**Kick-off: battery cargo drone, 300 kg on the hook**

We are a small firm that builds lifting drones to order. Our customers are mountain contractors and forestry crews, who pay for helicopter hours to move loads a few hundred metres. They want an unmanned multirotor of their own. We plan 30 a year, each for a named customer.

**Lifting**
- Payload is 300 kg, slung below. The customers' slings end in a welded master link of 10 mm bar, 80 by 50 mm inside. The load must release under full weight, by radio or by hand.
- Take-off mass stays below 600 kg, the limit of the operating permit. Size the frame for 2 g at that mass, with 1.5 against yield.
- It hovers for 4 minutes with full load and lands with a fifth of its charge.
- Our ground equipment works at 355 V nominal. Size the supply for 135 kW, which is hover at the mass limit.

**Handling**
- It is no more than 7 m across, to suit cleared landing pads, and 1.5 m high, so that the crew can reach everything from the ground.
- It comes apart with hand tools into pieces no longer than 2.1 m, for a van. A damaged member is changed on site in the same way.
- A landing at 1 m/s on one foot, without load, should bend nothing.
- It works in rain, from -10 to +40 °C.

**Safety**
- The pilot can stop all rotors from a distance.
- The loss of one battery, fuse or lead must not stop all the rotors.

**Money**
Aim for a build cost of 100,000 euros each, and no more than 20,000 euros for tooling in total. Processes and suppliers are open.

## Design

## What 300 kg asks of each rotor

I allow 150 kg for the aircraft and four batteries of 14 kg: 206 kg empty, 506 kg loaded. The frame cases are 2 g at 600 kg, and a landing on one foot.

| Rotors | Result with 1575 mm propellers |
|---|---|
| Four | 506 × 9.81 / 4 = 1241 N each, about 100 N·m; the motor holds 70 N·m |
| **Six** | 827 N each |
| Eight | With the same frame units it spans 7.5 m, over the limit |

At 68 N·m and 2220 rpm a rotor gives 845 N. The motor holds 70 N·m continuously, enough for 532 kg in all. Its peak of 120 N·m for 30 s gives 1470 N at 2940 rpm. The rotors stand at 1925 mm radius, which leaves 350 mm between discs.

## Arms or a truss

A plain arm would carry 1470 N × 1.925 m = 2830 N·m at its root. A large carbon tube could do that, but the whole moment would pass through one detachable joint, and a damaged arm would be a costly spare. Moulded arms would also use up the tooling money.

I choose a truss of six inverted pyramids round a hexagonal bay. Over its 680 mm depth the same moment becomes a force of about 4.2 kN. Its 90 struts are stock carbon tubes in a few lengths, and any one can be unbolted. The price is many joints to bond.

Each pyramid has a vertical post, with the motor on top and a foot below. The lift pulls the post's lower node upward and pushes on the inner edge strut: 1962 N / sin 32.3° = 3.7 kN at 2 g and 600 kg. That strut is 1145 mm between eyes. With a 21.9 mm tube bored 16 it buckles at about 7.9 kN if pin-ended, so it gets a thicker wall than the other edges.

## Ending 90 tubes cheaply

Milled end fittings would mean 5400 machined pieces a year. Instead, aluminium tube is pressed flat at one end, pierced, and bonded over the carbon for 80 mm. One press tool per tube size does it. At 3.7 kN the thin tube's glue carries 3700 / (π × 21.9 × 80) = 0.7 MPa.

Tongues stack on one upright M8 bolt at each corner. Its plain shank ends 1 mm below the nut, so the tongues bear on the shank and hardly on the thread. The corner bolts are pressed into their forks and stay there when the nuts are off.

## Keeping the motors from rocking

A spoke that could turn on its eye would let the motor head tilt. Two 6 mm dowels, 34 mm apart, lock each spoke to the head. The post is steel, three times as stiff as aluminium of the same size. I estimate 36 kN·m/rad at the head and whirl from 3800 rpm, against 2940 rpm at full thrust. A tap test must confirm this.

The motor is direct-drive: a bought stator and magnets on our own tower, shaft and can. The upper 6205 bearing takes the lift into a lip of the tower; the lower one floats.

## Carrying the load in the middle

Two chords span the bay, and a cross of 32 mm tube is clamped on them. One tube runs right through the hub. A 7075 ferrule, also in one piece, takes the other two arms, so their bending passes from arm to arm within it and not through the hub's glue. With the hook load and a battery on each arm, the through tube sees 941 N·m / 2726 mm³ = 345 MPa at 2 g, against 700 MPa.

A hook held directly by a servo would load the servo all the time. Here a sear holds it: 2943 N × 22/46 = 1407 N, plumb under the sear's axis, so the load does not turn the sear. I estimate 1.5 N·m at the servo to trip it, against 5 N·m at stall, or 95 N on the hand lever. The link is 50 mm wide inside and passes outside the cheeks, which are 28.4 mm across.

## Four batteries on one rail

Each pack holds 7.5 Ah at 355 V. Hover takes about 300 A, so 30 Ah lasts 6 minutes to empty, or 4.8 to a fifth. With one pack lost, three give 100 A each through plugs rated at 125 A.

Two contactors sit side by side, and either carries 300 A. Each has its own 12 V converter, safety board and cut-off receiver. The pilot's radio station opens both. Six 125 A fuses feed the speed controllers.

Power leads run on top of the cross arms and under the inner spokes, so the packs slide out beneath. Three phase leads enter each motor from below. Two control trunks climb one hoop to the avionics bowl.

## Pieces and how they are made

At 30 aircraft a year, I use cut, turned, milled and folded stock, with simple jigs.

| Pieces | Material | Process |
|---|---|---|
| Strut sleeves | 6061 | tube pressed flat, pierced |
| Corner forks, diagonal clamps | 7075 | milled |
| Post heads, apex nodes | 7075 | turned, then milled |
| Legs; posts | 7075; 42CrMo4 | sawn tube |
| Post caps | 42CrMo4 | turned |
| Link ears | S355 | laser, brake |
| Foot flanges; dishes | 7075; 5052 | turned; spun |
| Bearing towers; rotor cans | 7075; S235 | turned |
| Hub | 7075 | milled |
| Hook, sear, cam | 42CrMo4 | laser, reamed |
| Pack hangers | 5052 | laser, brake |
| Power bars | copper, tinned | laser |
| Power case | ASA | printed, painted |
| Avionics bowl | polycarbonate | formed hot |

Carbon tubes, propellers, motor kits, controllers, packs, bearings, contactors, radios and the servo are bought. Five feet have 260 mm dishes; the sixth stands on its flange with a rubber sole.

## Building it and taking it apart

1. Bond the struts in a jig that pins both eyes.
2. Build the six posts and pyramids, and join them by their ears.
3. Add the rings, diagonals, chords and cross.
4. Hang the power box and packs; fit the dome and feet.
5. Fit the motors, controllers and cables, and the propellers last.

For transport the struts unbolt, and each post draws out of its leg once one cross bolt is removed. The power box comes off its lid with its plugs pulled. The release comes off for inspection.

## Check against the brief

- **300 kg payload:** narrow, and to be confirmed by weighing. At an estimated 518 kg before cables, hover takes 68 of 70 N·m. The motors hold 532 kg continuously, which leaves 14 kg for cables and for what the thicker ring sleeves and feet add.
- **Release under load:** to be tested.
- **Master link:** met in size: its 10 mm bar enters a 16 mm slot, and its 50 mm inside width clears the 28.4 mm cheeks. The hook does not turn, so each sling needs a swivel; the customers have yet to be asked whether they will fit one.
- **Take-off mass below 600 kg:** met, by 82 kg before cables. The allowance gives 506 kg, but I estimate that the pieces come nearer 218 kg empty, or 518 kg loaded, so the first aircraft must be weighed.
- **2 g with 1.5 on yield:** missed. I estimate about 1.25 in the inner ring's tongues. Fatigue is not worked out. The ring's sleeves need a thicker wall, sized together with the fatigue life; their clamps and bolts grow too.
- **4 minutes' hover:** 4.8 by calculation with the packs' full charge; to be tested. At -10 °C they give less, so how warm they must be at take-off has to be worked out.
- **355 V, 135 kW:** met with all four packs and both contactors working; 380 A is 95 A a pack and 190 A a contactor. With one contactor lost, the supply is rated only for the 300 A of loaded hover; with one pack lost, for 375 A by its plugs.
- **Loss of one battery, fuse or lead:** met for the rotors as a group. One rotor's own fuse or signal lead still stops that rotor. With a single flight controller the aircraft would fall if it failed, so two sit on one carrier, which changes over to the second; this is to be tested. The carrier itself is still single: which of its faults would stop both controllers must be worked out before release, and those parts doubled.
- **Size:** met, 6.04 m across and 1.32 m high.
- **Pieces up to 2.1 m, hand tools:** met; the longest is a lower ring strut of 1.89 m. Tongues higher in a stack must come off first.
- **Landing on one foot:** missed. With about 4 kN on a dish's rim the leg's plain tube sees 356 MPa (7075 yields at 503). The 6 mm pin hole at the apex node weakens it and is not in that sum. The foot flange's spigot reaches about 310 MPa, over the 276 of 6061, so the flange is 7075 too. But its disc and the dish still bend. That foot would need replacing, with the leg that it is bonded to and the apex node and post collar bonded on that leg. The disc and the dish must be thicker by an amount still to be worked out, which adds weight. A stiffer foot also lands harder, so the leg, at its pin hole too, and the 30 mm of glue in it must be checked at the new force.
- **Rain and temperature:** to be tested. The power box is sealed; the motors are open to cooling air and rely on bearing seals and varnish.
- **Remote stop:** provided, to be tested on each channel alone. The contactors are in parallel, so both must open: one that stays shut would by itself keep the rotors running. So each cut-off receiver also passes the stop to both flight controllers, and neither then sends pulses to the six speed controllers. It is a coded message, because a blown fuse or a broken lead must not pass for a stop in flight.
- **Cost:** not costed, so neither the 100,000 euros each nor the 20,000 for tooling is shown. Stock tube, pressed sleeves and doing without moulded arms serve it. All parts, bought and made, the working hours, the press tools and the jigs must be priced before release.

Two more weak spots. At 600 kg, hover needs 79 N·m, over the continuous rating, so the margin up to the permit's limit is not usable payload. With one motor out, four rotors at peak give 5880 N against 5082 N of weight at 518 kg, but only for 30 s, and control in that state is unproven. On losing a motor it therefore drops its load within that time: the pilot releases it, or the flight controller does so after 20 s, and loads are flown only over ground kept clear of people. Empty, four rotors need 218 × 9.81 / 4 = 535 N each, which they can hold. The two rotors beside the dead one turn one way and the other two the opposite way, so tilting along that line also turns the aircraft. The flight controller is set to give up the heading then, to keep it level.

The model that follows doesn't have the stronger ring sleeves, with their clamps and bolts, or the thicker foot discs and dishes yet. Next:

1. Size and redraw the ring sleeves and the feet; this holds up the release.
2. With the propellers off, try the change-over between the flight controllers, and the stop with one contactor held shut; this holds it up too.
3. Find which faults of the carrier would stop both flight controllers, and double those parts; price the aircraft and its tooling. Both hold up the release.
4. Prove flight on four rotors, with the heading free, on a tether, before the first loaded flight.

design.py (build123d, millimetres) builds the pieces and their assembly, and ends with product, the parts list, where each made piece names the folder of its shop programs. Its other words: bodies: what moves as one, the first standing still; joins: how the copies of a body hold; joints: a tree, each at 0 in the pose drawn; after: joints that move first; holds_by: the pair that keeps a setting, or hand, or load; stops: copies that meet at the end of a range; followers: pushed along until they touch; springs: their two ends; cables: drawn only; order: each copy with the way it comes from, and how far; show: about six seconds of the product at work; comes_out: pulls right out; beside: lies by the product; pushed: stays until it is moved on; carries: the load of its use; yearly: how many are made in a year; spec: the ratings, loads, sizes and flows of such a product; drives: what moves each axis; tools: tool points with their payload; balances: it walks, flies, swims or balances. Part 1 of 4:

FILE: design.py
"""Six-rotor cargo lifter: a pin-jointed space truss of six inverted pyramids round a hexagonal bay."""

import math
from collections import defaultdict

from build123d import *


# ---------------------------------------------------------------- truss
UNITS = (0, 60, 120, 180, 240, 300)
SPAN = 6000
POST_R = 1925
REACH = SPAN / 2 - POST_R  # half diagonal of a unit's top square
INNER_R = POST_R - REACH
TOP_Z, APEX_Z = 820, 140
EDGE_SLOPE = math.degrees(math.atan2(TOP_Z - APEX_Z, REACH))
EAR_REACH = POST_R / 2 - REACH * math.cos(math.radians(30))  # side corner to the plane between two units

TUBE_D, TUBE_BORE, SPOKE_BORE = 27.6, 25, 20  # 28 mm carbon tube, ground for a glue line of 0.2; the thick wall of the spokes steadies the motors
THIN_D, THIN_BORE, INNER_EDGE_BORE = 21.9, 19, 16  # the inner edge of each pyramid takes the lift in compression
BEAM_D, BEAM_BORE = 32, 20
SLEEVES = {  # diameter, wall, length of the flat, from the eye to the mouth
    "Short sleeve": (32, 2, 74, 200), "Long sleeve": (32, 2, 74, 380),
    "Thin sleeve": (26.9, 2.3, 34, 240),  # the next stock size over 25, so that its tongue does not kink in compression
    "Heavy sleeve": (35, 3.5, 80, 200)}  # its tongue takes the bending that a diagonal puts into the inner ring
SLEEVES["Spoke sleeve"] = SLEEVES["Heavy sleeve"]  # with two more holes, for the dowels of the post head
BOND, GLUE_PLAY, TUBE_LEAD_IN = 80, 0.3, 0.5
STOP_HOLE_D = 3  # behind the tube's end: a pin of the bonding jig stands here and stops the tube at its depth
GLUE_PORT_D, GLUE_PORT = 3, BOND / 2  # from the mouth: the glue is injected here, on both sides of the middle of the lap
EYE_D, EYE_END = 8.2, 14  # close fit on the plain shank of an M8 bolt
TRUSS_BOLTS = {  # length, and how much of it is plain: the shank reaches through the eyes, so no tongue rides on a thread
    "Head bolt": (30, 13), "Edge bolt": (25, 10), "Fork bolt": (30, 19), "Apex bolt": (16, 3),
    "Point bolt": (40, 25), "Side bolt": (45, 31), "Ring bolt": (55, 39), "Chord bolt": (70, 55)}
FLAT_T, THIN_FLAT_T, HEAVY_FLAT_T = (2 * SLEEVES[f"{kind} sleeve"][1] for kind in ("Short", "Thin", "Heavy"))
SPOKE_Z = TOP_Z - FLAT_T  # the tongues stack at each corner: side, spoke, side, inner ring, inner ring
STACK_Z = SPOKE_Z - 1.5 * FLAT_T
RING_Z = STACK_Z + 3 * FLAT_T
RING_TOP = RING_Z + 2 * HEAVY_FLAT_T

FORK_W, FORK_PAD, FORK_HEEL, FORK_R, FORK_SLOT, FORK_THROAT = 20, 14, 12, 13, 4.9, 15.5
FORK_PIN = 68  # along the edge from the corner's centre
FORK_BORE = 7.97  # the corner bolt is pressed in, and stays there when its nut is off
EAR_W, EAR_HEEL = 40, 16
LINK_EAR = (6, 14, 16)  # thickness, inside radius, from the bend to the raised hole; it yields at 85 N m, and a landing on one foot at 1 m/s asks up to 55
HOOP_EAR = (4, 5, 27)
LINK_EAR_T, HOOP_EAR_T = LINK_EAR[0], HOOP_EAR[0]

LUG_T, LUG_ROOT_R, LUG_TIP_R = 7, 8.5, 3
HEAD_PIN, HEAD_LUG, HEAD_CORE_D = 51, 63, 40  # far enough out for a spoke to fold down beside the post
HEAD_BOTTOM, HEAD_NECK, HEAD_TOP, HEAD_D = -24, 28, 40, 104
HEAD_PILOT_H, HEAD_RECESS_D, HEAD_RECESS_Z, HEAD_SCREW_Z = 4, 40, 32, 13
DOWEL_D, DOWEL_L, DOWEL_Z = 6, 12, (-17, 17)  # a dowel above and below each head bolt, so that no spoke can turn on its eye as the motor rocks
DOWEL_SEAT, DOWEL_HOLE = DOWEL_D - 0.02, DOWEL_D + 0.02  # reamed: pressed into the lug, and a slip fit in the tongue
APEX_PIN, APEX_LUG, APEX_CORE_D, APEX_FLANGE_D = 59, 62, 42, 88
APEX_BOTTOM, APEX_FLOOR, APEX_KNEE, APEX_TOP = -6, 5, 20, 43
RING_PIN, RING_ANGLE = 34, 120
CROSS_PIN_D, CROSS_PIN_Z, CROSS_PIN_ANGLE = 6, 24, 60

LEG_D, LEG_WALL, LEG_TOP = 32, 2.4, 335  # it bears a landing at 1 m/s on the rim of one dish
POST_D, POST_WALL, POST_BOTTOM = 26.9, 2.6, 200  # steel tube, plugged into the leg and held by the collar's bolt
COLLAR_D, COLLAR_FLATS, COLLAR_H = 42, 38, 30
COLLAR_BOLT_Z = LEG_TOP - COLLAR_H / 2
CAP_D, CAP_H, CAP_SOCKET = 32, 112, 65
CAP_NECK_D, CAP_NECK, CAP_BLEND = 20, (77, 96), 8  # the blends spare the neck from fatigue
CAP_SPIGOT_D, CAP_SPIGOT_H, CAP_THREAD = 16, 12, 18
CAP_Z = SPOKE_Z + HEAD_BOTTOM - CAP_H
POST_L = CAP_Z + CAP_SOCKET - POST_BOTTOM
FOOT_D, FOOT_T, FOOT_SPIGOT, FOOT_BORE, FOOT_PCD = 115, 6, 30, 16, 90
DISH_D, DISH_T, DISH_H, DISH_R, DISH_HOLE = 260, 4, 15, 8, 10
LEG_BOTTOM = DISH_T + FOOT_T
BARE_FOOT = 240  # the unit that stands on its flange without a dish

LOWER_SEAT, UPPER_SEAT = SLEEVES["Long sleeve"][0] / 2, SLEEVES["Heavy sleeve"][0] / 2  # radii under the two clamps of a diagonal
CLAMP_WALL, CLAMP_PIN, CLAMP_LUG, CLAMP_JAW, CLAMP_SCREW = 5, 32, 44, 20, 13  # from the seat
CLAMP_PLAY, CLAMP_W, CLAMP_LUG_T, CLAMP_JAW_W, CLAMP_SLIT, CLAMP_ROOT_R = 0.2, 22, 8, 18, 2, 4.5
DIAGONAL_L, DIAGONAL_TOP = 1490, 120  # between its eyes; its upper clamp from the inner corner

# ---------------------------------------------------------------- motor: z = 0 on the post head
MOTOR_Z = SPOKE_Z + HEAD_TOP
MOTOR_D, DRUM = 170, (46, 134)
SEAM_Z, SEAM_DEPTH = 117, 0.8  # the turned line round the drum
MOUNT_PCD, MOUNT_THREAD = 76, 16
BEARING_ID, BEARING_OD, BEARING_W = 25, 52, 15  # 6205-2RS C3
BEARING_Z = (9, 83)
JOURNAL_D, HOUSING_D, FLOATING_D = BEARING_ID + 0.01, BEARING_OD - 0.01, BEARING_OD + 0.01  # k5; M6 for the upper bearing, which takes the lift; H6 for the lower, which floats
WAVE_OD, WAVE_ID, WAVE_T, WAVE_H, WAVE_PRESS, END_FLOAT = 51.6, 43.5, 0.6, 2.4, 0.2, 0.3  # the wave washer is 4.8 high when free
CIRCLIP_T, CIRCLIP_GROOVE_D, CIRCLIP_GROOVE_W = 2, 55, 2.15  # DIN 472 52 x 2
TOWER_BASE_D, TOWER_BASE_H, TOWER_D, TOWER_H, TOWER_LIP_D = 100, 24, 66, 103, 45
STATOR_PCD, STATOR_SCREW_Z = 84, 10
STATOR_PIN_D, STATOR_PIN_L, STATOR_PIN_ANGLE = 6, 35, 22.5  # it clocks the stator, and takes its torque
SKIRT_T, SKIRT_D, SKIRT_FLAT_D, SKIRT_R, VENT_D, VENT_PCD, VENTS = 1.5, 168, 138, 4, 12, 118, 12
PHASE_VENTS = (135, 45, 225)  # midway between the spokes, 12 clear of every bolt
EARTH_ANGLE, EARTH_FLAT, EARTH_THREAD = 157.5, TOWER_BASE_D / 2 - 1, 11  # a bare flat on the tower's foot, for the bonding lead
STATOR_D, STATOR_YOKE, STACK, SLOTS, POLES = 152.4, (100, 114), (51, 123), 36, 42
CAN_BORE, MAGNET_BORE = 162, 154
CAN_PIN_D, CAN_PIN_L, CAN_PIN_Z = 3, 8, 130  # two pins carry the torque when frost has eased the shrink fit
ROTOR_CAP_Z, ROTOR_RIM_D, ROTOR_WEB_Z, ROTOR_TOP_Z, ROTOR_TOP_D = 126, 154, 136, 144, 140
ROTOR_BOSS_D, ROTOR_BOSS_Z = 76, 153
WINDOW_R, WINDOW_ANGLE, WINDOW_CORNER, WINDOWS = (44, 74), 30, 6, 8
SHAFT_SEAT_D, SHAFT_FLANGE_D, SHAFT_FLANGE_T, SHAFT_END_Z, SHAFT_THREAD = 32, 40, 4, 9.5, 24
SPACER_L = BEARING_Z[1] - BEARING_Z[0] - BEARING_W
INNER_SPACER, OUTER_SPACER = (25.1, 32), (46, 51.8)
END_WASHER_D, END_WASHER_T = 32, 4
PROP_D, PROP_PITCH, PROP_HUB_D, PROP_HUB_H, PROP_BORE, PROP_PCD = 1575, 610, 90, 23, 20, 58
PROP_PLATE_D, PROP_PLATE_T = 76, 4
PROP_ANGLES = (91, 140, 42, 81, 154, 21)
BLADE = (  # the ribs that steer the blade's skin: radius, chord, thickness, share of the pitch angle, leading edge ahead of the axis, rise
    (30, 56, 15, 0, 28, 0), (85, 56, 16, 0, 28, 0), (115, 30, 19, 0.2, 25, 0), (135, 150, 17, 1, 50, 1), (175, 280, 15, 1, 60, 3), (240, 130, 13, 1, 46, 5),
    (360, 110, 11, 1, 46, 7), (520, 104, 9, 1, 42, 8), (670, 84, 7, 1, 36, 10), (750, 76, 6, 1, 40, 12), (750, 64, 4, 1, 24, 8), (PROP_D / 2 - 1.5, 10, 2, 1, -34, -22))

ESC_SIZE, ESC_FROM_POST, ESC_CLAMPS, ESC_PITCH, ESC_FIN_H = (200, 86, 52), 345, 70, 70, 14
SPOKE_CLAMP = dict(bore=TUBE_D, wall=3.5, pitch=46, width=58, foot=82, length=14, base=18, screw=(5, 16), hole=5.5)
BEAM_CLAMP = dict(bore=BEAM_D, wall=4, pitch=54, width=68, foot=68, length=20, base=30, screw=(6, 20), hole=6.6)
STRAP_EAR, STRAP_GAP, STRAP_ROOT_R = 6, 1, 4.5

# ---------------------------------------------------------------- centre: x along the far arm of the cross
CROSS_ANGLE = 75
CHORDS = ((60, 180), (240, 0))
TONGUE_D, TONGUE_T, TONGUE_FLAT, TONGUE_L, BEAM_END_L, BEAM_SPIGOT = 24, 16, 74, 80, 86, 70
CHORD_Z = RING_TOP + TONGUE_T / 2
CROSS_Z = CHORD_Z + BEAM_CLAMP["base"] + TONGUE_T / 2
CROSS_R = INNER_R / math.sqrt(2)
SHROUD_W, SHROUD_WALL, SHROUD_H, SHROUD_R = 110, 4, 180, 6
HUB_W, HUB_H, HUB_SCREW = 101.6, 60, (38, 12)  # inside the shroud
HUB_EARTH = Vector(30, 34, HUB_H / 2)
FERRULE_D, FERRULE_L, BARREL_D, BARREL_L = 42, 200, 50, 88  # one piece that runs through the hub, and carries the bending from arm to arm
SOCKET_END = FERRULE_L / 2 - BOND

# The release, seen across its shafts: the origin in the load ring's top bar, x toward the sear, y up
# The ring is pushed up the cheeks' slot and turns the hook shut; the sear snaps under the hook's long jaw. A cam or the hand lever trips the sear, and the load falls out.
# The ring is wide enough to pass outside both cheeks, and swings 30 degrees any way; a swivel in the sling takes the load's spin.
LINK_BAR, LINK_SIZE, LINK_PLAY, LINK_TRAVEL = 10, (60, 90), 0.3, (-4.5, 45)
HOOK_AXIS, SEAR_AXIS, CAM_AXIS = Vector(-22, 10), Vector(24, 40), Vector(-16, 53)
HOOK_T, HOOK_BOSS_R, HOOK_NOTCH, HOOK_JAW, HOOK_LATCH, HOOK_TRAVEL = 10, 15, 15, 33, 48, (-2, 50)
LINK_INSIDE_R = (LINK_SIZE[0] - LINK_BAR) / 2
LINK_SEAT = LINK_PLAY + LINK_INSIDE_R - math.sqrt(LINK_INSIDE_R ** 2 - (HOOK_T / 2) ** 2)  # its round end bridges the jaw
SEAR_BOSS_R, SEAR_CATCH, SEAR_TAIL, SEAR_LEVER, SEAR_ARM, SEAR_TRAVEL, SEAR_PLAY = 11, 5, 50, 86, 10, 12.5, 0.05
CAM_THROW, CAM_TRAVEL = 4.7, 150
CAM_R = CAM_AXIS.Y - SEAR_AXIS.Y - SEAR_ARM / 2 + CAM_THROW - SEAR_PLAY
RIB_L, RIB_T, RIB_H, CHEEK_BOLT = 94, HOOK_T + 2.4, 30, (24, 87)
CHEEK_T, CHEEK_TOP, CHEEK_BOTTOM, CHEEK_SLOT, CHEEK_SLOT_END, CHEEK_MOUTH = 8, 102, -34, 16, 7, 30
CHEEK_FACE, LINK_Z = RIB_T / 2 + CHEEK_T, -HUB_H / 2 - CHEEK_TOP
HOOK_SHAFT_D, BUSH_OD, HOOK_PIN_D, HOOK_PIN_L, STOP_PIN_D = 10, 12, 3, 20, 5
TRIP_HEAD_D, TRIP_HEAD, HORN_W, HORN_SLOT_H = 22, (CHEEK_FACE + 0.5, 45), 6, 5
SPRING_D, SPRING_WIRE, SPRING_COILS, SPRING_FREE = 7, 0.9, 9, 31
SPRING_X, SPRING_BOSS, SPRING_POCKET_D, SPRING_POCKET = 16, 14, 7.6, 3.5  # from the sear's axis
SPRING_SEAT = SEAR_AXIS + Vector(SPRING_X, SPRING_BOSS - SPRING_POCKET)
SPRING_L = CHEEK_TOP - RIB_H + SPRING_POCKET - SPRING_SEAT.Y
HOOK_SENSOR, HOOK_SENSOR_L = Vector(21, 15), 30  # it sees the long jaw, which stays there only when it is latched
SERVO_WINDOW, SERVO_MID, SERVO_HOLES = (41, 20.6), -10.1, (49.5, 10)

HOOP_D, HOOP_WALL, HOOP_FLAT, HOOP_SLOPE, HOOP_R, HOOP_FOOT, HOOP_END_R = 25, 1.5, 34, 66, 540, 80, 24
HOOP_RIB_D, HOOP_RIB_WALL = 10, 1  # a thin tube along the inside of each arch
CROWN_D, CROWN_T, STEM_D, STEM_H, STEM_THREAD = 104, 5, 30, 100, 18
PLATE_D, PLATE_T, BOWL_D, BOWL_H, BOWL_SHEET, BOWL_PCD = 420, 4, 386, 178, 3, 406
TRAY_D, TRAY_T, TRAY_PCD, STANDOFF_H, DAMPER_H = 230, 2, 196, 35, 20
TRUNK_GLANDS = {"A": (40, 0), "B": (0, -40)}

PACK_SIZE, PACK_R, PACK_HEADROOM, PACK_SOCKET_Z = (200, 136, 310), 392, 22, 262
PACK_SEAM_Z, PACK_CATCH = 180, (16, 6, 70)
HANGER_T, HANGER_W, HANGER_FLANGE, HANGER_HOLE, HANGER_BEND_R = 3, 76, 55, 30, 4
SHELF_W, SHELF_HALF, SHELF_STOP, SHELF_LIP, SHELF_LIP_ANGLE, KNOB_HOLE_D = 40, 64.5, 30, 14, 45, 10  # a stop behind the pack and a lip before it
HANGER_H = PACK_SIZE[2] + PACK_HEADROOM + 2 * HANGER_T
HANGER_X = PACK_SIZE[0] / 2 + 0.5 + HANGER_T

# The power box, behind the hub. It is shut against rain; the 65 W that it loses in a flight of six minutes warm it by some 17 K.
BOX_SIZE, BOX_WALL, BOX_R, BOX_CORNER, BOX_CLAMPS, LID_T = (218, 240, 124), 3, 170, 8, 55, 3
BOX_Z = CROSS_Z - BEAM_CLAMP["base"] - LID_T - BOX_SIZE[2]
RIM_W, RIM_H, SEAL_INSET, SEAL_D, SEAL_GROOVE, SEAL_R = 16, 12, 12, 3, (4, 2.3), 12
LID_SCREWS = [(i * x, j * y) for x, y in ((BOX_SIZE[0] / 2 - 5.5, BOX_SIZE[1] / 2 - 5.5), (BOX_SIZE[0] / 2 - 5.5, 45), (35, BOX_SIZE[1] / 2 - 5.5)) for i in (-1, 1) for j in (-1, 1)]
# Every socket has plus above and minus below, and the bars lie at those two heights, so both walls have the same polarity.
INLETS, OUTLETS, SOCKET_Z, SOCKET_SCREW = (40, 80), (-80, -40, 0), 75, 31
NOSE, NOSE_R, NOSE_L, PLUG_GAP, PLUG_L = (22, 50), 6, 14, 3, 60
INLET_KEY, OUTLET_KEY, PLUG_GRIP = 10, -10, 0.02  # a plug's seal grips its socket all round
PLUS_Y, PLUS_Z, MINUS_Y, MINUS_Z, TAB_W, TAB_T = 79, 93, 58, 63, 14, 7
BAR_W, BAR_T, BAR_LINK_X, BAR_TAP = 20, 4, -60, (-20, -10)
FUSE_PITCH, FUSE_BLADE, TAP_LUG, TAP_REACH = 67, 2, 1, 47
CONTACTOR_X, CONTACTOR_BODY, CONTACTOR_STUD, CONTACTOR_HOLES, CONTACTOR_H = 51, (60, 42), 15, 35, 69
CHANNELS = {"A": 1, "B": -1}  # the side of the box on which each has its converter, board and contactor
CONTACTOR_Y = [side * (CONTACTOR_BODY[1] / 2 + 1) for side in CHANNELS.values()]
BOARD_SIZE, BOARD_HOLES, BOARD_Z = (96, 44, 1.6), (86, 34), 12
BOARDS_AT = {name: Vector(-44, side * (BOARD_SIZE[1] / 2 + 2)) for name, side in CHANNELS.items()}
MODULES = (("Converter", (-35, 70), 56), ("Converter", (-35, -70), 56), ("Precharge unit", (45, 70), 48), ("Bus monitor", (45, -70), 56), ("Earth bar", (48, 95), 48))  # place, screw pitch
MODULE_Z, BREATHER_AT = 9, (8, 92)
CONNECTORS = {"supply": (-28, 15), "trunk": (-40, 0), "hook": (-6, 15), "monitor": (0, -16), "sockets": (22, -16), "coil": (42, 0), "precharge": (30, 16)}  # on a safety board
LINES, LINE_Z, LINE_PLUG_END = {"Trunk A": 100, "Bond": 68, "Hook": -68, "Trunk B": -100}, 22, 48  # round plugs in the wall toward the hub
LID_EARTH, LID_TAB_W = Vector(-BOX_SIZE[0] / 2 - 9, 85), 18  # a tab for the lid's bonding lead

STATION_AT, SWITCH_CASE, SWITCH_PITCH, SWITCH_DEPTH, TRANSMITTER = (2900, -2500), (48, 104, 57), 44, 28, (32, 70, 18)
SWITCH_SCREWS = [(i * (SWITCH_CASE[0] / 2 - 5), j * (SWITCH_CASE[1] / 2 - 5)) for i in (-1, 1) for j in (-1, 1)]
CARGO_SIZE, CARGO_AT, CARGO_ANGLE = (740, 215, 590), (-62, 195), 129
SWIVEL_D, SWIVEL_L, SWIVEL_EYE, SWIVEL_BAR = 32, 50, 32, 9


def polar(radius, angle, z=0.0):
    return Vector(radius * math.cos(math.radians(angle)), radius * math.sin(math.radians(angle)), z)


def circle_of(diameter, count, start=0):
    return [tuple(polar(diameter / 2, start + 360 * k / count))[:2] for k in range(count)]


def round_face(radius, seam):
    """A circle that starts where it is cut away or covered, so that its rim stays one arc."""
    with BuildSketch() as face:
        with Locations(Rot(0, 0, seam)):
            Circle(radius)
    return face.sketch


def turned(profile):
    """Revolves a closed (radius, z) outline about Z."""
    with BuildPart() as part:
        with BuildSketch(Plane.XZ):
            Polygon(*profile, align=None)
        revolve(axis=Axis.Z)
    return part.part


def ring_profile(bore, outside, length, edge=0.4):
    a, b = bore / 2, outside / 2
    return [(a + edge, 0), (b - edge, 0), (b, edge), (b, length - edge), (b - edge, length), (a + edge, length), (a, length - edge), (a, edge)]


def drilled(at, along, diameter, depth, point=True):
    """The room of a hole that starts at a point, with the cone of a 140 degree drill."""
    r = diameter / 2
    return Plane(at, z_dir=along) * turned([(0, 0), (r, 0), (r, depth), (0, depth + (r * math.tan(math.radians(20)) if point else 0))])


def tapped(at, along, size, thread, depth):
    """A blind thread at its major diameter, and the tap drill's hole beyond it."""
    core = {4: 3.3, 5: 4.2, 6: 5, 8: 6.8, 10: 8.5}[size]
    return drilled(at, along, size, thread, False) + drilled(at, along, core, depth)


LEAD_IN = 0.8


def lead_in(at, along, diameter):
    return Plane(at, z_dir=along) * turned([(0, 0), (diameter / 2 + LEAD_IN, 0), (diameter / 2 - 1, LEAD_IN + 1), (0, LEAD_IN + 1)])


def through(at, along, diameter, length):
    return drilled(Vector(at) - Vector(along).normalized() * length / 2, along, diameter, length, False)


# ================================================================ truss pieces
def pressed_end(d, wall, flat):
    """A tube's end pressed shut, thin in z: the eye at the origin, round again at x = flat - EYE_END + 1.2 d."""
    width, root = math.pi * (d - wall) / 2 + wall, flat - EYE_END
    with BuildPart() as end:
        with BuildSketch(Plane.YZ.offset(root)):
            Rectangle(width, 2 * wall)
        extrude(amount=-flat)
        with BuildSketch(Plane.YZ.offset(root)):
            Rectangle(width, 2 * wall)
        with BuildSketch(Plane.YZ.offset(root + 1.2 * d)):
            Circle(d / 2)
        loft()
        with BuildSketch(Plane.YZ.offset(root + 1)):
            Ellipse(width / 2 - wall - 1, 0.2)
        with BuildSketch(Plane.YZ.offset(root + 1.2 * d)):
            Circle(d / 2 - wall)
        loft(mode=Mode.SUBTRACT)
        Cylinder(EYE_D / 2, d, mode=Mode.SUBTRACT)
    return end.part


def make_sleeve(d, wall, flat, length):
    round_from = flat - EYE_END + 1.2 * d
    with BuildPart() as part:
        add(pressed_end(d, wall, flat))
        fillet(part.edges().filter_by(Axis.Z).group_by(Axis.X)[0], EYE_END)
        with BuildSketch(Plane.YZ.offset(round_from)):
            Circle(d / 2)
            Circle(d / 2 - wall, mode=Mode.SUBTRACT)
        extrude(amount=length - round_from)
        with Locations((length - BOND - STOP_HOLE_D / 2, 0, 0)):
            Hole(STOP_HOLE_D / 2)
        with Locations((length - GLUE_PORT, 0, 0)):
            Hole(GLUE_PORT_D / 2)
    return part.part


def make_spoke_sleeve():
    with BuildPart() as part:
        add(make_sleeve(*SLEEVES["Spoke sleeve"]))
        with Locations(*[(0, across, 0) for across in DOWEL_Z]):
            Hole(DOWEL_HOLE / 2)
    return part.part


FORK_EYE = Vector(polar(FORK_PIN, EDGE_SLOPE).X, 0, TOP_Z - STACK_Z - polar(FORK_PIN, EDGE_SLOPE).Y)


def fork_outline():
    """Side view of the corner fork: x toward the post, y up, the origin under the stack of tongues."""
    eye = Vector(FORK_EYE.X, FORK_EYE.Z)

    def tangent(point, side):
        to = Vector(point) - eye
        return eye + polar(FORK_R, math.degrees(math.atan2(to.Y, to.X) + side * math.acos(FORK_R / to.length)))

    back, belly = (2 * FORK_HEEL, 0), (FORK_HEEL, -FORK_PAD)
    with BuildSketch() as outline:
        with BuildLine():
            Polyline(tangent(belly, 1), belly, (-FORK_HEEL, -FORK_PAD), (-FORK_HEEL, 0), back, tangent(back, -1))
            ThreePointArc(tangent(back, -1), eye + polar(FORK_R, -EDGE_SLOPE), tangent(belly, 1))
        make_face()
        fillet(outline.vertices().sort_by_distance(belly)[0], LUG_ROOT_R)
        fillet(outline.vertices().group_by(Axis.X)[0], LUG_TIP_R)
    return outline.sketch


def make_corner_fork():
    with BuildPart() as fork:
        with BuildSketch(Plane.XZ):
            add(fork_outline())
        extrude(amount=FORK_W / 2, both=True)
        with Locations(Location(FORK_EYE, (0, EDGE_SLOPE, 0)) * Pos(-FORK_THROAT, 0, 0)):
            Box(60, FORK_SLOT, 80, align=(Align.MIN, Align.CENTER, Align.CENTER), mode=Mode.SUBTRACT)
        add(through(FORK_EYE, (0, 1, 0), EYE_D, 30), mode=Mode.SUBTRACT)
        add(through((0, 0, 0), (0, 0, 1), FORK_BORE, 40), mode=Mode.SUBTRACT)
    return fork.part


def ear_face(angle, t, radius, leg):
    """The outer face of an ear's raised leg: the origin on its hole, x up the leg, z away from it."""
    up, out = Vector(polar(1, angle).X, 0, polar(1, angle).Y), Vector(polar(1, angle).Y, 0, -polar(1, angle).X)
    return Plane(Vector(EAR_REACH - t - radius, 0, t + radius) + out * (t + radius) + up * leg, x_dir=up, z_dir=out)


def ear(angle, t, radius, leg):
    flat = EAR_REACH - t - radius
    with BuildPart() as part:
        with BuildSketch() as base:
            with Locations((-EAR_HEEL, 0)):
                Rectangle(EAR_HEEL + flat, EAR_W, align=(Align.MIN, Align.CENTER))
            fillet(base.vertices().group_by(Axis.X)[0], EAR_HEEL)
            Circle(EYE_D / 2, mode=Mode.SUBTRACT)
        extrude(amount=t)
        revolve(part.faces().sort_by(Axis.X)[-1], Axis((flat, 0, t + radius), (0, -1, 0)), angle)
        with BuildSketch(ear_face(angle, t, radius, leg)):
            Rectangle(leg, EAR_W, align=(Align.MAX, Align.CENTER))
            with BuildSketch(mode=Mode.PRIVATE) as end:
                Circle(EAR_W / 2)
                split(bisect_by=Plane.YZ)
            add(end.sketch)
            Circle(EYE_D / 2, mode=Mode.SUBTRACT)
        extrude(amount=-t)
    return part.part


def make_link_ear():
    return ear(90, *LINK_EAR)


def make_hoop_ear():
    return ear(180 - HOOP_SLOPE, *HOOP_EAR)


def pinwheel(core_d, reach, tongue):
    """A round core with four lugs, each set aside by half the tongue that is bolted on it."""
    with BuildSketch() as outline:
        add(round_face(core_d / 2, 20))
        with PolarLocations(0, 4):
            with Locations((0, tongue / 2)):
                Rectangle(reach, LUG_T, align=Align.MIN)
        roots = [v for v in outline.vertices() if abs(math.hypot(v.X, v.Y) - core_d / 2) < 0.01 and min(abs(v.X), abs(v.Y)) < tongue / 2 + LUG_T + 0.01]
        fillet([v for v in roots if any(abs(min(abs(v.X), abs(v.Y)) - side) < 0.01 for side in (tongue / 2, tongue / 2 + LUG_T))], LUG_ROOT_R)
        fillet([v for v in outline.vertices() if math.hypot(v.X, v.Y) > reach], LUG_TIP_R)
    return outline.sketch


def lug_holes(radius, z, tongue):
    """Start and direction of the hole in each of the four lugs, from the tongue's side."""
    return [(polar(radius, a, z) + polar(tongue / 2, a + 90), polar(1, a + 90)) for a in (0, 90, 180, 270)]


DOWEL_SEATS = [seat for z in DOWEL_Z for seat in lug_holes(HEAD_PIN, z, HEAVY_FLAT_T)]
HEAD_BLANK_R = HEAD_LUG + 1
HEAD_PROFILE = [(EYE_D / 2, HEAD_BOTTOM + CAP_SPIGOT_H + 2), (CAP_SPIGOT_D / 2, HEAD_BOTTOM + CAP_SPIGOT_H + 2), (CAP_SPIGOT_D / 2, HEAD_BOTTOM + 0.5),
                (CAP_SPIGOT_D / 2 + 0.5, HEAD_BOTTOM), (HEAD_BLANK_R, HEAD_BOTTOM), (HEAD_BLANK_R, HEAD_NECK - 13), (HEAD_D / 2, HEAD_NECK - 1),
                (HEAD_D / 2, HEAD_TOP - 1), (HEAD_D / 2 - 1, HEAD_TOP), (BEARING_OD / 2 - 0.045, HEAD_TOP),
                (BEARING_OD / 2 - 0.045, HEAD_TOP + HEAD_PILOT_H - 1), (BEARING_OD / 2 - 1, HEAD_TOP + HEAD_PILOT_H), (HEAD_RECESS_D / 2, HEAD_TOP + HEAD_PILOT_H),
                (HEAD_RECESS_D / 2, HEAD_RECESS_Z), (7, HEAD_RECESS_Z), (7, HEAD_SCREW_Z), (EYE_D / 2, HEAD_SCREW_Z)]


def make_post_head():
    with BuildPart() as head:
        add(turned(HEAD_PROFILE))
        with BuildSketch(Plane.XY.offset(HEAD_NECK)):
            Circle(HEAD_D)
            add(pinwheel(HEAD_CORE_D, HEAD_LUG, HEAVY_FLAT_T), mode=Mode.SUBTRACT)
        extrude(amount=HEAD_BOTTOM - HEAD_NECK, mode=Mode.SUBTRACT)
        for at, along in lug_holes(HEAD_PIN, 0, HEAVY_FLAT_T):
            add(drilled(at, along, EYE_D, LUG_T, False), mode=Mode.SUBTRACT)
        for at, along in DOWEL_SEATS:
            add(drilled(at, along, DOWEL_SEAT, LUG_T, False), mode=Mode.SUBTRACT)
        with Locations(*[(x, y, HEAD_TOP) for x, y in circle_of(MOUNT_PCD, 4, 45)]):
            Hole(4.5, HEAD_TOP - HEAD_NECK)
    return head.part


APEX_EYE = polar(APEX_PIN, EDGE_SLOPE)  # radius and height
LEG_SEAT_R = (LEG_D + GLUE_PLAY) / 2
APEX_PROFILE = [(LEG_SEAT_R, APEX_BOTTOM + 0.5), (LEG_SEAT_R + 0.5, APEX_BOTTOM), (APEX_FLANGE_D / 2, APEX_BOTTOM), (APEX_LUG, APEX_KNEE), (APEX_LUG, APEX_TOP - 5),
                (APEX_LUG - 5, APEX_TOP), (LEG_SEAT_R + 0.5, APEX_TOP), (LEG_SEAT_R, APEX_TOP - 0.5)]


def make_apex_node():
    with BuildPart() as apex:
        add(turned(APEX_PROFILE))
        with BuildSketch(Plane.XY.offset(APEX_FLOOR)):
            Circle(2 * APEX_LUG)
            add(pinwheel(APEX_CORE_D, APEX_LUG + LUG_TIP_R + 0.5, THIN_FLAT_T), mode=Mode.SUBTRACT)
        extrude(amount=APEX_TOP, mode=Mode.SUBTRACT)
        for at, along in lug_holes(APEX_EYE.X, APEX_EYE.Y, THIN_FLAT_T):
            add(drilled(at, along, EYE_D, LUG_T, False), mode=Mode.SUBTRACT)
        with Locations(*[polar(RING_PIN, a, APEX_FLOOR) for a in (RING_ANGLE, -RING_ANGLE)]):
            Hole(4, APEX_FLOOR - APEX_BOTTOM)  # M8
        add(through((0, 0, CROSS_PIN_Z), polar(1, CROSS_PIN_ANGLE), CROSS_PIN_D, APEX_CORE_D + 2), mode=Mode.SUBTRACT)
    return apex.part


def upright_tube(d, wall, length, holes):
    with BuildPart() as tube:
        with BuildSketch():
            Circle(d / 2)
            Circle(d / 2 - wall, mode=Mode.SUBTRACT)
        extrude(amount=length)
        for z, size in holes:
            add(through((0, 0, z), (1, 0, 0), size, 2 * d), mode=Mode.SUBTRACT)
    return tube.part


LEG_HOLES = ((APEX_Z + CROSS_PIN_Z - LEG_BOTTOM, CROSS_PIN_D), (COLLAR_BOLT_Z - LEG_BOTTOM, EYE_D))
POST_HOLES = ((COLLAR_BOLT_Z - POST_BOTTOM, EYE_D),)


def make_leg():
    return upright_tube(LEG_D, LEG_WALL, LEG_TOP - LEG_BOTTOM, LEG_HOLES)


def make_post():
    return upright_tube(POST_D, POST_WALL, POST_L, POST_HOLES)


def collar_outline():
    with BuildSketch() as outline:
        Circle(COLLAR_D / 2)
        Rectangle(COLLAR_FLATS, 2 * COLLAR_D, mode=Mode.INTERSECT)
    return outline.sketch


COLLAR_PROFILE = ring_profile(2 * LEG_SEAT_R, COLLAR_D, COLLAR_H, 0.5)


def make_post_collar():
    with BuildPart() as collar:
        add(turned(COLLAR_PROFILE))
        with BuildSketch():
            add(collar_outline())
        extrude(amount=COLLAR_H, mode=Mode.INTERSECT)
        add(through((0, 0, COLLAR_H / 2), (1, 0, 0), EYE_D, COLLAR_D), mode=Mode.SUBTRACT)
    return collar.part


CAP_FLANK, CAP_BOSS_FLANK, POST_SEAT_R = (CAP_D - CAP_NECK_D) / 2, (HEAD_CORE_D - CAP_NECK_D) / 2, (POST_D + GLUE_PLAY) / 2
CAP_PROFILE = [(0, CAP_SOCKET), (POST_SEAT_R, CAP_SOCKET), (POST_SEAT_R, 0.5), (POST_SEAT_R + 0.5, 0), (CAP_D / 2 - 0.5, 0), (CAP_D / 2, 0.5),
               (CAP_D / 2, CAP_NECK[0] - CAP_FLANK), (CAP_NECK_D / 2, CAP_NECK[0]), (CAP_NECK_D / 2, CAP_NECK[1]), (HEAD_CORE_D / 2, CAP_NECK[1] + CAP_BOSS_FLANK), (HEAD_CORE_D / 2, CAP_H),
               (CAP_SPIGOT_D / 2 - 0.03, CAP_H), (CAP_SPIGOT_D / 2 - 0.03, CAP_H + CAP_SPIGOT_H - 1), (CAP_SPIGOT_D / 2 - 1, CAP_H + CAP_SPIGOT_H), (0, CAP_H + CAP_SPIGOT_H)]


def make_post_cap():
    with BuildPart() as cap:
        add(turned(CAP_PROFILE))
        fillet([edge for edge in cap.edges().filter_by(GeomType.CIRCLE) if abs(edge.radius - CAP_NECK_D / 2) < 0.01], CAP_BLEND)
        add(tapped((0, 0, CAP_H + CAP_SPIGOT_H), (0, 0, -1), 8, CAP_THREAD, CAP_THREAD + 4), mode=Mode.SUBTRACT)
    return cap.part


FOOT_PLUG_R = (LEG_D - GLUE_PLAY) / 2 - LEG_WALL
FOOT_PROFILE = [(FOOT_BORE / 2, 0), (FOOT_D / 2, 0), (FOOT_D / 2, FOOT_T - 1), (FOOT_D / 2 - 1, FOOT_T), (FOOT_PLUG_R, FOOT_T),
                (FOOT_PLUG_R, FOOT_T + FOOT_SPIGOT - 1), (FOOT_PLUG_R - 1, FOOT_T + FOOT_SPIGOT), (FOOT_BORE / 2, FOOT_T + FOOT_SPIGOT)]


def make_foot_flange():
    with BuildPart() as flange:
        add(turned(FOOT_PROFILE))
        with PolarLocations(FOOT_PCD / 2, 4, 45):
            Hole(2)  # M4
    return flange.part


def make_foot_dish():
    with BuildPart() as dish:
        Cylinder(DISH_D / 2, DISH_H, align=(Align.CENTER, Align.CENTER, Align.MIN))
        fillet(dish.edges().group_by(Axis.Z)[0], DISH_R + DISH_T)
        with BuildPart(Plane.XY.offset(DISH_T), mode=Mode.SUBTRACT) as hollow:
            Cylinder(DISH_D / 2 - DISH_T, DISH_H, align=(Align.CENTER, Align.CENTER, Align.MIN))
            fillet(hollow.edges().group_by(Axis.Z)[0], DISH_R)
        Hole(DISH_HOLE / 2)
        with Locations(*[Location((x, y, 0), (180, 0, 0)) for x, y in circle_of(FOOT_PCD, 4, 45)]):
            CounterSinkHole(2.25, 4.5, counter_sink_angle=90)
    return dish.part


def disc(diameter, thickness, holes=()):
    with BuildPart() as part:
        with BuildSketch():
            Circle(diameter / 2)
            for size, places in holes:
                with Locations(*places):
                    Circle(size / 2, mode=Mode.SUBTRACT)
        extrude(amount=thickness)
    return part.part


def make_foot_sole():
    return disc(FOOT_D, DISH_T, [(DISH_HOLE, [(0, 0)])])


def diagonal_clamp_outline(seat):
    with BuildSketch() as outline:
        add(round_face(seat + CLAMP_WALL, 15))
        with Locations((0, THIN_FLAT_T / 2)):
            Rectangle(seat + CLAMP_LUG, CLAMP_LUG_T, align=Align.MIN)
        Rectangle(seat + CLAMP_JAW, CLAMP_JAW_W, align=(Align.MAX, Align.CENTER))
        fillet([v for v in outline.vertices() if abs(math.hypot(v.X, v.Y) - seat - CLAMP_WALL) < 0.01], CLAMP_ROOT_R)
        fillet([v for v in outline.vertices() if abs(v.X) > seat + CLAMP_JAW - 0.01], 2)
    return outline.sketch


def make_diagonal_clamp(seat):
    bore = 2 * seat + CLAMP_PLAY
    with BuildPart() as clamp:
        with BuildSketch():
            add(diagonal_clamp_outline(seat))
            Circle(bore / 2, mode=Mode.SUBTRACT)
            Rectangle(seat + CLAMP_JAW, CLAMP_SLIT, align=(Align.MAX, Align.CENTER), mode=Mode.SUBTRACT)
        extrude(amount=CLAMP_W / 2, both=True)
        add(lead_in((0, 0, CLAMP_W / 2), (0, 0, -1), bore), mode=Mode.SUBTRACT)
        add(through((seat + CLAMP_PIN, 0, 0), (0, 1, 0), EYE_D, 30), mode=Mode.SUBTRACT)
        add(drilled((-seat - CLAMP_SCREW, 0, 0), (0, 1, 0), 6.6, CLAMP_JAW_W, False), mode=Mode.SUBTRACT)
        add(drilled((-seat - CLAMP_SCREW, 0, 0), (0, -1, 0), 6, CLAMP_JAW_W, False), mode=Mode.SUBTRACT)  # M6
    return clamp.part


# ================================================================ motor pieces
LIP_Z = BEARING_Z[1] + BEARING_W
CIRCLIP_Z = BEARING_Z[0] - END_FLOAT
TOWER_PROFILE = [(FLOATING_D / 2, 0.8), (FLOATING_D / 2 + 0.8, 0), (TOWER_BASE_D / 2 - 1, 0), (TOWER_BASE_D / 2, 1), (TOWER_BASE_D / 2, TOWER_BASE_H), (TOWER_D / 2 - 0.02, TOWER_BASE_H),
                 (TOWER_D / 2 - 0.02, TOWER_H - 1), (TOWER_D / 2 - 1, TOWER_H), (TOWER_LIP_D / 2, TOWER_H), (TOWER_LIP_D / 2, LIP_Z), (HOUSING_D / 2, LIP_Z),
                 (HOUSING_D / 2, BEARING_Z[1]), (FLOATING_D / 2, BEARING_Z[1] - 1)]
STATOR_PIN_AT = circle_of(STATOR_PCD, 1, STATOR_PIN_ANGLE)
TOWER_EARTH = Plane(polar(EARTH_FLAT, EARTH_ANGLE, TOWER_BASE_H / 2), x_dir=polar(1, EARTH_ANGLE + 90), z_dir=polar(1, EARTH_ANGLE))


def make_bearing_tower():
    with BuildPart() as tower:
        add(turned(TOWER_PROFILE))
        with Locations((0, 0, CIRCLIP_Z - CIRCLIP_GROOVE_W / 2)):
            Cylinder(CIRCLIP_GROOVE_D / 2, CIRCLIP_GROOVE_W, mode=Mode.SUBTRACT)
        for x, y in circle_of(MOUNT_PCD, 4, 45):
            add(tapped((x, y, 0), (0, 0, 1), 8, MOUNT_THREAD, MOUNT_THREAD + 4), mode=Mode.SUBTRACT)
        with Locations(*[Location((x, y, 0), (180, 0, 0)) for x, y in circle_of(STATOR_PCD, 4)]):
            CounterBoreHole(2.75, 5, STATOR_SCREW_Z, TOWER_BASE_H)
        with Locations(*STATOR_PIN_AT):
            Hole(STATOR_PIN_D / 2)
        with BuildSketch(TOWER_EARTH):
            Rectangle(TOWER_BASE_D, 2 * TOWER_BASE_H)
        extrude(amount=TOWER_BASE_D / 2, mode=Mode.SUBTRACT)
        add(tapped(TOWER_EARTH.origin, -TOWER_EARTH.z_dir, 5, EARTH_THREAD, EARTH_THREAD + 3), mode=Mode.SUBTRACT)
    return tower.part


SKIRT_HOLES = [(VENT_D, circle_of(VENT_PCD, VENTS, 15)), (5.5, circle_of(STATOR_PCD, 4)), (STATOR_PIN_D + 0.5, STATOR_PIN_AT)]
SKIRT_FLANK = (SKIRT_D - SKIRT_FLAT_D) / 2


def make_motor_skirt():
    with BuildPart() as skirt:
        with BuildSketch(Plane.XZ):
            with BuildLine() as wall:
                FilletPolyline((TOWER_D / 2 + 0.2, SKIRT_T), (SKIRT_FLAT_D / 2, SKIRT_T), (SKIRT_D / 2, SKIRT_T + SKIRT_FLANK), radius=SKIRT_R)
                lean = SKIRT_T * math.tan(math.radians(22.5))
                rim = Vector(SKIRT_D / 2, SKIRT_T + SKIRT_FLANK) + polar(SKIRT_T, -45)
                FilletPolyline((TOWER_D / 2 + 0.2, 0), (SKIRT_FLAT_D / 2 + lean, 0), rim, radius=SKIRT_R + SKIRT_T)
                Line((TOWER_D / 2 + 0.2, 0), (TOWER_D / 2 + 0.2, SKIRT_T))
                Line(rim, (SKIRT_D / 2, SKIRT_T + SKIRT_FLANK))
            make_face()
        revolve(axis=Axis.Z)
        for size, places in SKIRT_HOLES:
            with Locations(*places):
                Hole(size / 2)
    return skirt.part


CAN_PROFILE = ring_profile(CAN_BORE, MOTOR_D, DRUM[1] - DRUM[0], 0.6)
SEAM_PROFILE = [(MOTOR_D / 2 + abs(side) - SEAM_DEPTH, SEAM_Z - DRUM[0] + side) for side in (2 * SEAM_DEPTH, 0, -2 * SEAM_DEPTH)]


def make_rotor_can():
    with BuildPart() as can:
        add(turned(CAN_PROFILE))
        add(turned(SEAM_PROFILE), mode=Mode.SUBTRACT)
        add(through((0, 0, CAN_PIN_Z - DRUM[0]), (0, 1, 0), CAN_PIN_D, MOTOR_D + 2), mode=Mode.SUBTRACT)
    return can.part


ROTOR_SPIGOT_R = CAN_BORE / 2 + 0.045  # shrunk into the can
FLANGE_Z = ROTOR_BOSS_Z - SHAFT_FLANGE_T
ROTOR_CAP_PROFILE = [(SHAFT_SEAT_D / 2, ROTOR_WEB_Z), (ROTOR_RIM_D / 2, ROTOR_WEB_Z), (ROTOR_RIM_D / 2, ROTOR_CAP_Z), (ROTOR_SPIGOT_R - 0.6, ROTOR_CAP_Z), (ROTOR_SPIGOT_R, ROTOR_CAP_Z + 1),
                     (ROTOR_SPIGOT_R, DRUM[1]), (MOTOR_D / 2, DRUM[1]), (MOTOR_D / 2, DRUM[1] + 3), (ROTOR_TOP_D / 2, ROTOR_TOP_Z), (ROTOR_BOSS_D / 2, ROTOR_TOP_Z),
                     (ROTOR_BOSS_D / 2, ROTOR_BOSS_Z - 1), (ROTOR_BOSS_D / 2 - 1, ROTOR_BOSS_Z), (SHAFT_FLANGE_D / 2 + 0.2, ROTOR_BOSS_Z), (SHAFT_FLANGE_D / 2 + 0.2, FLANGE_Z),
                     (SHAFT_SEAT_D / 2 + 0.6, FLANGE_Z), (SHAFT_SEAT_D / 2, FLANGE_Z - 0.6)]


def rotor_window():
    with BuildSketch() as window:
        add(round_face(WINDOW_R[1], 180))
        add(round_face(WINDOW_R[0], 180), mode=Mode.SUBTRACT)
        Polygon((0, 0), polar(MOTOR_D, -WINDOW_ANGLE / 2), polar(MOTOR_D, WINDOW_ANGLE / 2), align=None, mode=Mode.INTERSECT)
        fillet(window.vertices(), WINDOW_CORNER)
    return window.sketch


def make_rotor_cap():
    window = rotor_window()
    with BuildPart() as cap:
        add(turned(ROTOR_CAP_PROFILE))
        with BuildSketch(Plane.XY.offset(ROTOR_CAP_Z)):
            with PolarLocations(0, WINDOWS):
                add(window)
        extrude(amount=ROTOR_BOSS_Z - ROTOR_CAP_Z, mode=Mode.SUBTRACT)
        with Locations(*[(x, y, ROTOR_BOSS_Z) for x, y in circle_of(PROP_PCD, 6)]):
            Hole(4, ROTOR_BOSS_Z - ROTOR_WEB_Z)  # M8
        add(through((0, 0, CAN_PIN_Z), (0, 1, 0), CAN_PIN_D, MOTOR_D), mode=Mode.SUBTRACT)
    return cap.part


SHAFT_TOP = ROTOR_BOSS_Z + PROP_HUB_H + PROP_PLATE_T

SHAFT_PROFILE = [(0, SHAFT_END_Z), (JOURNAL_D / 2 - 1, SHAFT_END_Z), (JOURNAL_D / 2, SHAFT_END_Z + 1), (JOURNAL_D / 2, LIP_Z), (SHAFT_SEAT_D / 2 - 0.3, LIP_Z),
                 (SHAFT_SEAT_D / 2 - 0.3, ROTOR_WEB_Z - 2), (SHAFT_SEAT_D / 2 + 0.025, ROTOR_WEB_Z), (SHAFT_SEAT_D / 2 + 0.025, FLANGE_Z), (SHAFT_FLANGE_D / 2, FLANGE_Z),
                 (SHAFT_FLANGE_D / 2, ROTOR_BOSS_Z - 0.3), (PROP_BORE / 2 - 0.03, ROTOR_BOSS_Z - 0.3), (PROP_BORE / 2 - 0.03, SHAFT_TOP - 1), (PROP_BORE / 2 - 1, SHAFT_TOP), (0, SHAFT_TOP)]


def make_rotor_shaft():
    with BuildPart() as shaft:
        add(turned(SHAFT_PROFILE))
        add(tapped((0, 0, SHAFT_END_Z), (0, 0, 1), 10, SHAFT_THREAD, SHAFT_THREAD + 5), mode=Mode.SUBTRACT)
    return shaft.part


INNER_SPACER_PROFILE, OUTER_SPACER_PROFILE = ring_profile(*INNER_SPACER, SPACER_L), ring_profile(*OUTER_SPACER, SPACER_L - WAVE_H)
END_WASHER_PROFILE = ring_profile(10.5, END_WASHER_D, END_WASHER_T)
PROP_PLATE_HOLES = [(PROP_BORE + 0.4, [(0, 0)]), (8.5, circle_of(PROP_PCD, 6))]


def make_inner_spacer():
    return turned(INNER_SPACER_PROFILE)


def make_outer_spacer():
    return turned(OUTER_SPACER_PROFILE)


def make_end_washer():
    return turned(END_WASHER_PROFILE)


def make_propeller_plate():
    return disc(PROP_PLATE_D, PROP_PLATE_T, PROP_PLATE_HOLES)


# ================================================================ tube clamps: the tube lies along z, the screws along y
def strap_outline(clamp):
    outer = clamp["bore"] / 2 + clamp["wall"]
    with BuildSketch() as outline:
        add(round_face(outer, -90))
        Rectangle(clamp["width"], 2 * STRAP_EAR + STRAP_GAP)
        Rectangle(2 * clamp["width"], 2 * outer, align=(Align.CENTER, Align.MAX), mode=Mode.SUBTRACT)
        Rectangle(2 * clamp["width"], STRAP_GAP, mode=Mode.SUBTRACT)
        fillet([v for v in outline.vertices() if abs(math.hypot(v.X, v.Y) - outer) < 0.01], STRAP_ROOT_R)
        add(round_face(clamp["bore"] / 2, -90), mode=Mode.SUBTRACT)
        chamfer([v for v in outline.vertices() if abs(v.X) > clamp["width"] / 2 - 0.01], 0.8)
    return outline.sketch


def cradle_outline(clamp):
    with BuildSketch() as outline:
        with Locations((0, STRAP_GAP / 2)):
            Rectangle(clamp["foot"], clamp["base"] - STRAP_GAP / 2, align=(Align.CENTER, Align.MIN))
        chamfer(outline.vertices(), 0.8)
        add(round_face(clamp["bore"] / 2, -90), mode=Mode.SUBTRACT)
    return outline.sketch


def clamp_half(outline, clamp, holes):
    with BuildPart() as half:
        with BuildSketch():
            add(outline)
        extrude(amount=clamp["length"] / 2, both=True)
        for size, x in holes:
            add(drilled((x, 0, 0), (0, 1, 0), size, 40, False), mode=Mode.SUBTRACT)
    return half.part


def pair(size, pitch):
    return [(size, -pitch / 2), (size, pitch / 2)]


def make_spoke_strap():
    return clamp_half(strap_outline(SPOKE_CLAMP), SPOKE_CLAMP, pair(SPOKE_CLAMP["hole"], SPOKE_CLAMP["pitch"]))


def make_spoke_cradle():
    return clamp_half(cradle_outline(SPOKE_CLAMP), SPOKE_CLAMP, pair(5, SPOKE_CLAMP["pitch"]) + pair(SPOKE_CLAMP["hole"], ESC_PITCH))  # M5


def make_beam_strap():
    return clamp_half(strap_outline(BEAM_CLAMP), BEAM_CLAMP, pair(BEAM_CLAMP["hole"], BEAM_CLAMP["pitch"]))


def make_beam_cradle():
    return clamp_half(cradle_outline(BEAM_CLAMP), BEAM_CLAMP, pair(6, BEAM_CLAMP["pitch"]) + [(8, 0)])  # M6, M8


# ================================================================ centre pieces
BEAM_PLUG_R = (BEAM_BORE - GLUE_PLAY) / 2
BEAM_END_PROFILE = [(0, -EYE_END), (TONGUE_D / 2 - 1, -EYE_END), (TONGUE_D / 2, 1 - EYE_END), (TONGUE_D / 2, TONGUE_L - 4), (BEAM_D / 2, TONGUE_L), (BEAM_D / 2, BEAM_END_L),
                    (BEAM_PLUG_R, BEAM_END_L), (BEAM_PLUG_R, BEAM_END_L + BEAM_SPIGOT - 1), (BEAM_PLUG_R - 1, BEAM_END_L + BEAM_SPIGOT), (0, BEAM_END_L + BEAM_SPIGOT)]


def make_beam_end():
    """The beam runs off along z; the eye lies along y."""
    with BuildPart() as end:
        add(turned(BEAM_END_PROFILE))
        with Locations(*[(0, side * (TONGUE_T + 10) / 2, TONGUE_FLAT) for side in (-1, 1)]):
            Box(BEAM_D, 10, 2 * TONGUE_L, align=(Align.CENTER, Align.CENTER, Align.MAX), mode=Mode.SUBTRACT)
        add(through((0, 0, 0), (0, 1, 0), EYE_D, BEAM_D), mode=Mode.SUBTRACT)
    return end.part


HUB_SCREWS = [(Vector(side * HUB_W / 2, y, HUB_SCREW[1]), Vector(-side, 0, 0)) for side in (-1, 1) for y in (-HUB_SCREW[0], HUB_SCREW[0])]
HUB_THREAD, HUB_BORE = 12, BEAM_D + GLUE_PLAY
FERRULE_END = [(HUB_BORE / 2, SOCKET_END), (HUB_BORE / 2, FERRULE_L / 2 - LEAD_IN), (HUB_BORE / 2 + LEAD_IN, FERRULE_L / 2), (FERRULE_D / 2 - LEAD_IN, FERRULE_L / 2),
               (FERRULE_D / 2, FERRULE_L / 2 - LEAD_IN), (FERRULE_D / 2, HUB_W / 2), ((BARREL_D - GLUE_PLAY) / 2, BARREL_L / 2)]


def make_arm_ferrule():
    """The two arms are bonded into its ends; the cross tube passes through its middle, and locks it in the hub."""
    end = [(0, SOCKET_END), *FERRULE_END]
    with BuildPart() as ferrule:
        add(turned(end + [(r, -z) for r, z in reversed(end)]))
        add(through((0, 0, 0), (0, 1, 0), HUB_BORE, BARREL_D + 2), mode=Mode.SUBTRACT)
    return ferrule.part


RELEASE = Plane((0, 0, LINK_Z), x_dir=(-1, 0, 0), z_dir=(0, 1, 0))  # in the hub's coordinates
CHEEK_BOLTS = [(side * CHEEK_BOLT[0], CHEEK_BOLT[1]) for side in (-1, 1)]
RIB_POCKET = RELEASE.from_local_coords((SPRING_SEAT.X, CHEEK_TOP - RIB_H))


def make_hub():
    with BuildPart() as hub:
        with BuildSketch():
            RectangleRounded(HUB_W, HUB_W, SHROUD_R)
        extrude(amount=HUB_H / 2, both=True)
        with BuildSketch(Plane.XY.offset(-HUB_H / 2)):
            RectangleRounded(RIB_L, RIB_T, 2)
        extrude(amount=-RIB_H)
        for angle, bore in zip((0, 90, 180, 270), 2 * (BARREL_D, HUB_BORE)):
            add(drilled((0, 0, 0), polar(1, angle), bore, HUB_W, False), mode=Mode.SUBTRACT)
            add(lead_in(polar(HUB_W / 2, angle), polar(-1, angle), bore), mode=Mode.SUBTRACT)
        for bolt in CHEEK_BOLTS:
            add(through(RELEASE.from_local_coords(bolt), (0, 1, 0), EYE_D, RIB_L), mode=Mode.SUBTRACT)
        add(drilled(RIB_POCKET, (0, 0, 1), SPRING_POCKET_D, SPRING_POCKET, False), mode=Mode.SUBTRACT)
        for at, along in HUB_SCREWS:
            add(tapped(at, along, 5, HUB_THREAD, HUB_THREAD + 3), mode=Mode.SUBTRACT)
        add(tapped(HUB_EARTH, (0, 0, -1), 5, EARTH_THREAD, EARTH_THREAD + 3), mode=Mode.SUBTRACT)
    return hub.part


SERVO_AXIS, SERVO_CORNER = RELEASE.from_local_coords(CAM_AXIS), 2
SERVO_SCREWS = [(SERVO_AXIS.X + SERVO_MID + i * SERVO_HOLES[0] / 2, SERVO_AXIS.Z + j * SERVO_HOLES[1] / 2) for i in (-1, 1) for j in (-1, 1)]
ARM_SLOT, CROSS_SLOT, LEVER_SLOT = (FERRULE_D + 1, 0), (BEAM_D + 1, 0), (HOOK_T + 3, LINK_Z + SEAR_AXIS.Y - 3)  # width, and the centre of the round end
SHROUD_SLOTS = {0: [ARM_SLOT], 90: [CROSS_SLOT], 180: [ARM_SLOT, LEVER_SLOT], 270: [CROSS_SLOT]}


def shroud_slot(angle, width, low):
    return Plane(polar(SHROUD_W / 2, angle), x_dir=(0, 0, 1), z_dir=polar(1, angle)) * Pos((low + HUB_H / 2) / 2, 0) * SlotCenterToCenter(HUB_H / 2 - low, width)


def make_shroud():
    """Its slots are open at the top, so it comes off downward and bares the release."""
    slots = [shroud_slot(angle, *slot) for angle, side in SHROUD_SLOTS.items() for slot in side]
    with BuildPart() as shroud:
        with BuildSketch(Plane.XY.offset(HUB_H / 2)):
            RectangleRounded(SHROUD_W, SHROUD_W, SHROUD_R)
            RectangleRounded(SHROUD_W - 2 * SHROUD_WALL, SHROUD_W - 2 * SHROUD_WALL, SHROUD_R - SHROUD_WALL, mode=Mode.SUBTRACT)
        extrude(amount=-SHROUD_H)
        for slot in slots:
            extrude(slot, amount=-2 * SHROUD_WALL, mode=Mode.SUBTRACT)
        for at, along in HUB_SCREWS:
            add(through(at, along, 5.5, 10), mode=Mode.SUBTRACT)
        with BuildSketch(Plane.XZ):
            with Locations((SERVO_AXIS.X + SERVO_MID, SERVO_AXIS.Z)):
                RectangleRounded(*SERVO_WINDOW, SERVO_CORNER)
            with Locations(*SERVO_SCREWS):
                Circle(2)  # M4
        extrude(amount=SHROUD_W, mode=Mode.SUBTRACT)
    return shroud.part


def corners(sketch, *points):
    return [sketch.vertices().sort_by_distance(point)[0] for point in points]


HOOK_BACK = (polar(HOOK_BOSS_R, 240), polar(HOOK_BOSS_R, 240) + polar(32, 330))  # the two straight flanks that meet the stop pins
HOOK_CREST = (polar(HOOK_BOSS_R, 82), polar(HOOK_BOSS_R, 82) + polar(45, 352))
STOP_PINS = [HOOK_AXIS + (polar(HOOK_BOSS_R + STOP_PIN_D / 2, normal) + polar(run, normal + way)).rotate(Axis.Z, -turn)
             for normal, way, run, turn in ((82, -90, 31, HOOK_TRAVEL[0]), (240, 90, 15, HOOK_TRAVEL[1]))]


def hook_outline(stock=0.0):
    """The ring rests on the short jaw, and the long jaw on the sear."""
    with BuildSketch() as outline:
        Polygon((0, 0), *HOOK_BACK, (HOOK_JAW, -HOOK_NOTCH - 7), (HOOK_JAW, -stock), (HOOK_LATCH, -stock), HOOK_CREST[1], HOOK_CREST[0], align=None)
        add(round_face(HOOK_BOSS_R, 0))
        with Locations((HOOK_JAW / 2 - HOOK_AXIS.X, -(HOOK_NOTCH + stock) / 2)):
            SlotCenterToCenter(HOOK_JAW, HOOK_NOTCH - stock, mode=Mode.SUBTRACT)
        fillet(corners(outline, HOOK_BACK[1], (HOOK_JAW, -HOOK_NOTCH - 7), HOOK_CREST[1]), 4)
        fillet(corners(outline, (HOOK_JAW, -HOOK_NOTCH)), 2)
    return outline.sketch


def pinned_on_shaft(outline):
    with BuildPart() as part:
        with BuildSketch():
            add(outline)
            Circle(HOOK_SHAFT_D / 2, mode=Mode.SUBTRACT)
        extrude(amount=HOOK_T / 2, both=True)
        add(through((0, 0, 0), (0, 1, 0), HOOK_PIN_D, 40), mode=Mode.SUBTRACT)
    return part.part


def make_hook():
    return pinned_on_shaft(hook_outline())


SEAR_SEAT = Vector(HOOK_AXIS.X + HOOK_LATCH - SEAR_CATCH, HOOK_AXIS.Y - SEAR_PLAY) - SEAR_AXIS  # the tip of its nose; the seat lies plumb under its axis, so the load does not turn it
SEAR_SHANK = (SEAR_SEAT.X + SEAR_CATCH + 1.5, SEAR_SEAT.X + SEAR_CATCH + 1.5 + SEAR_ARM)
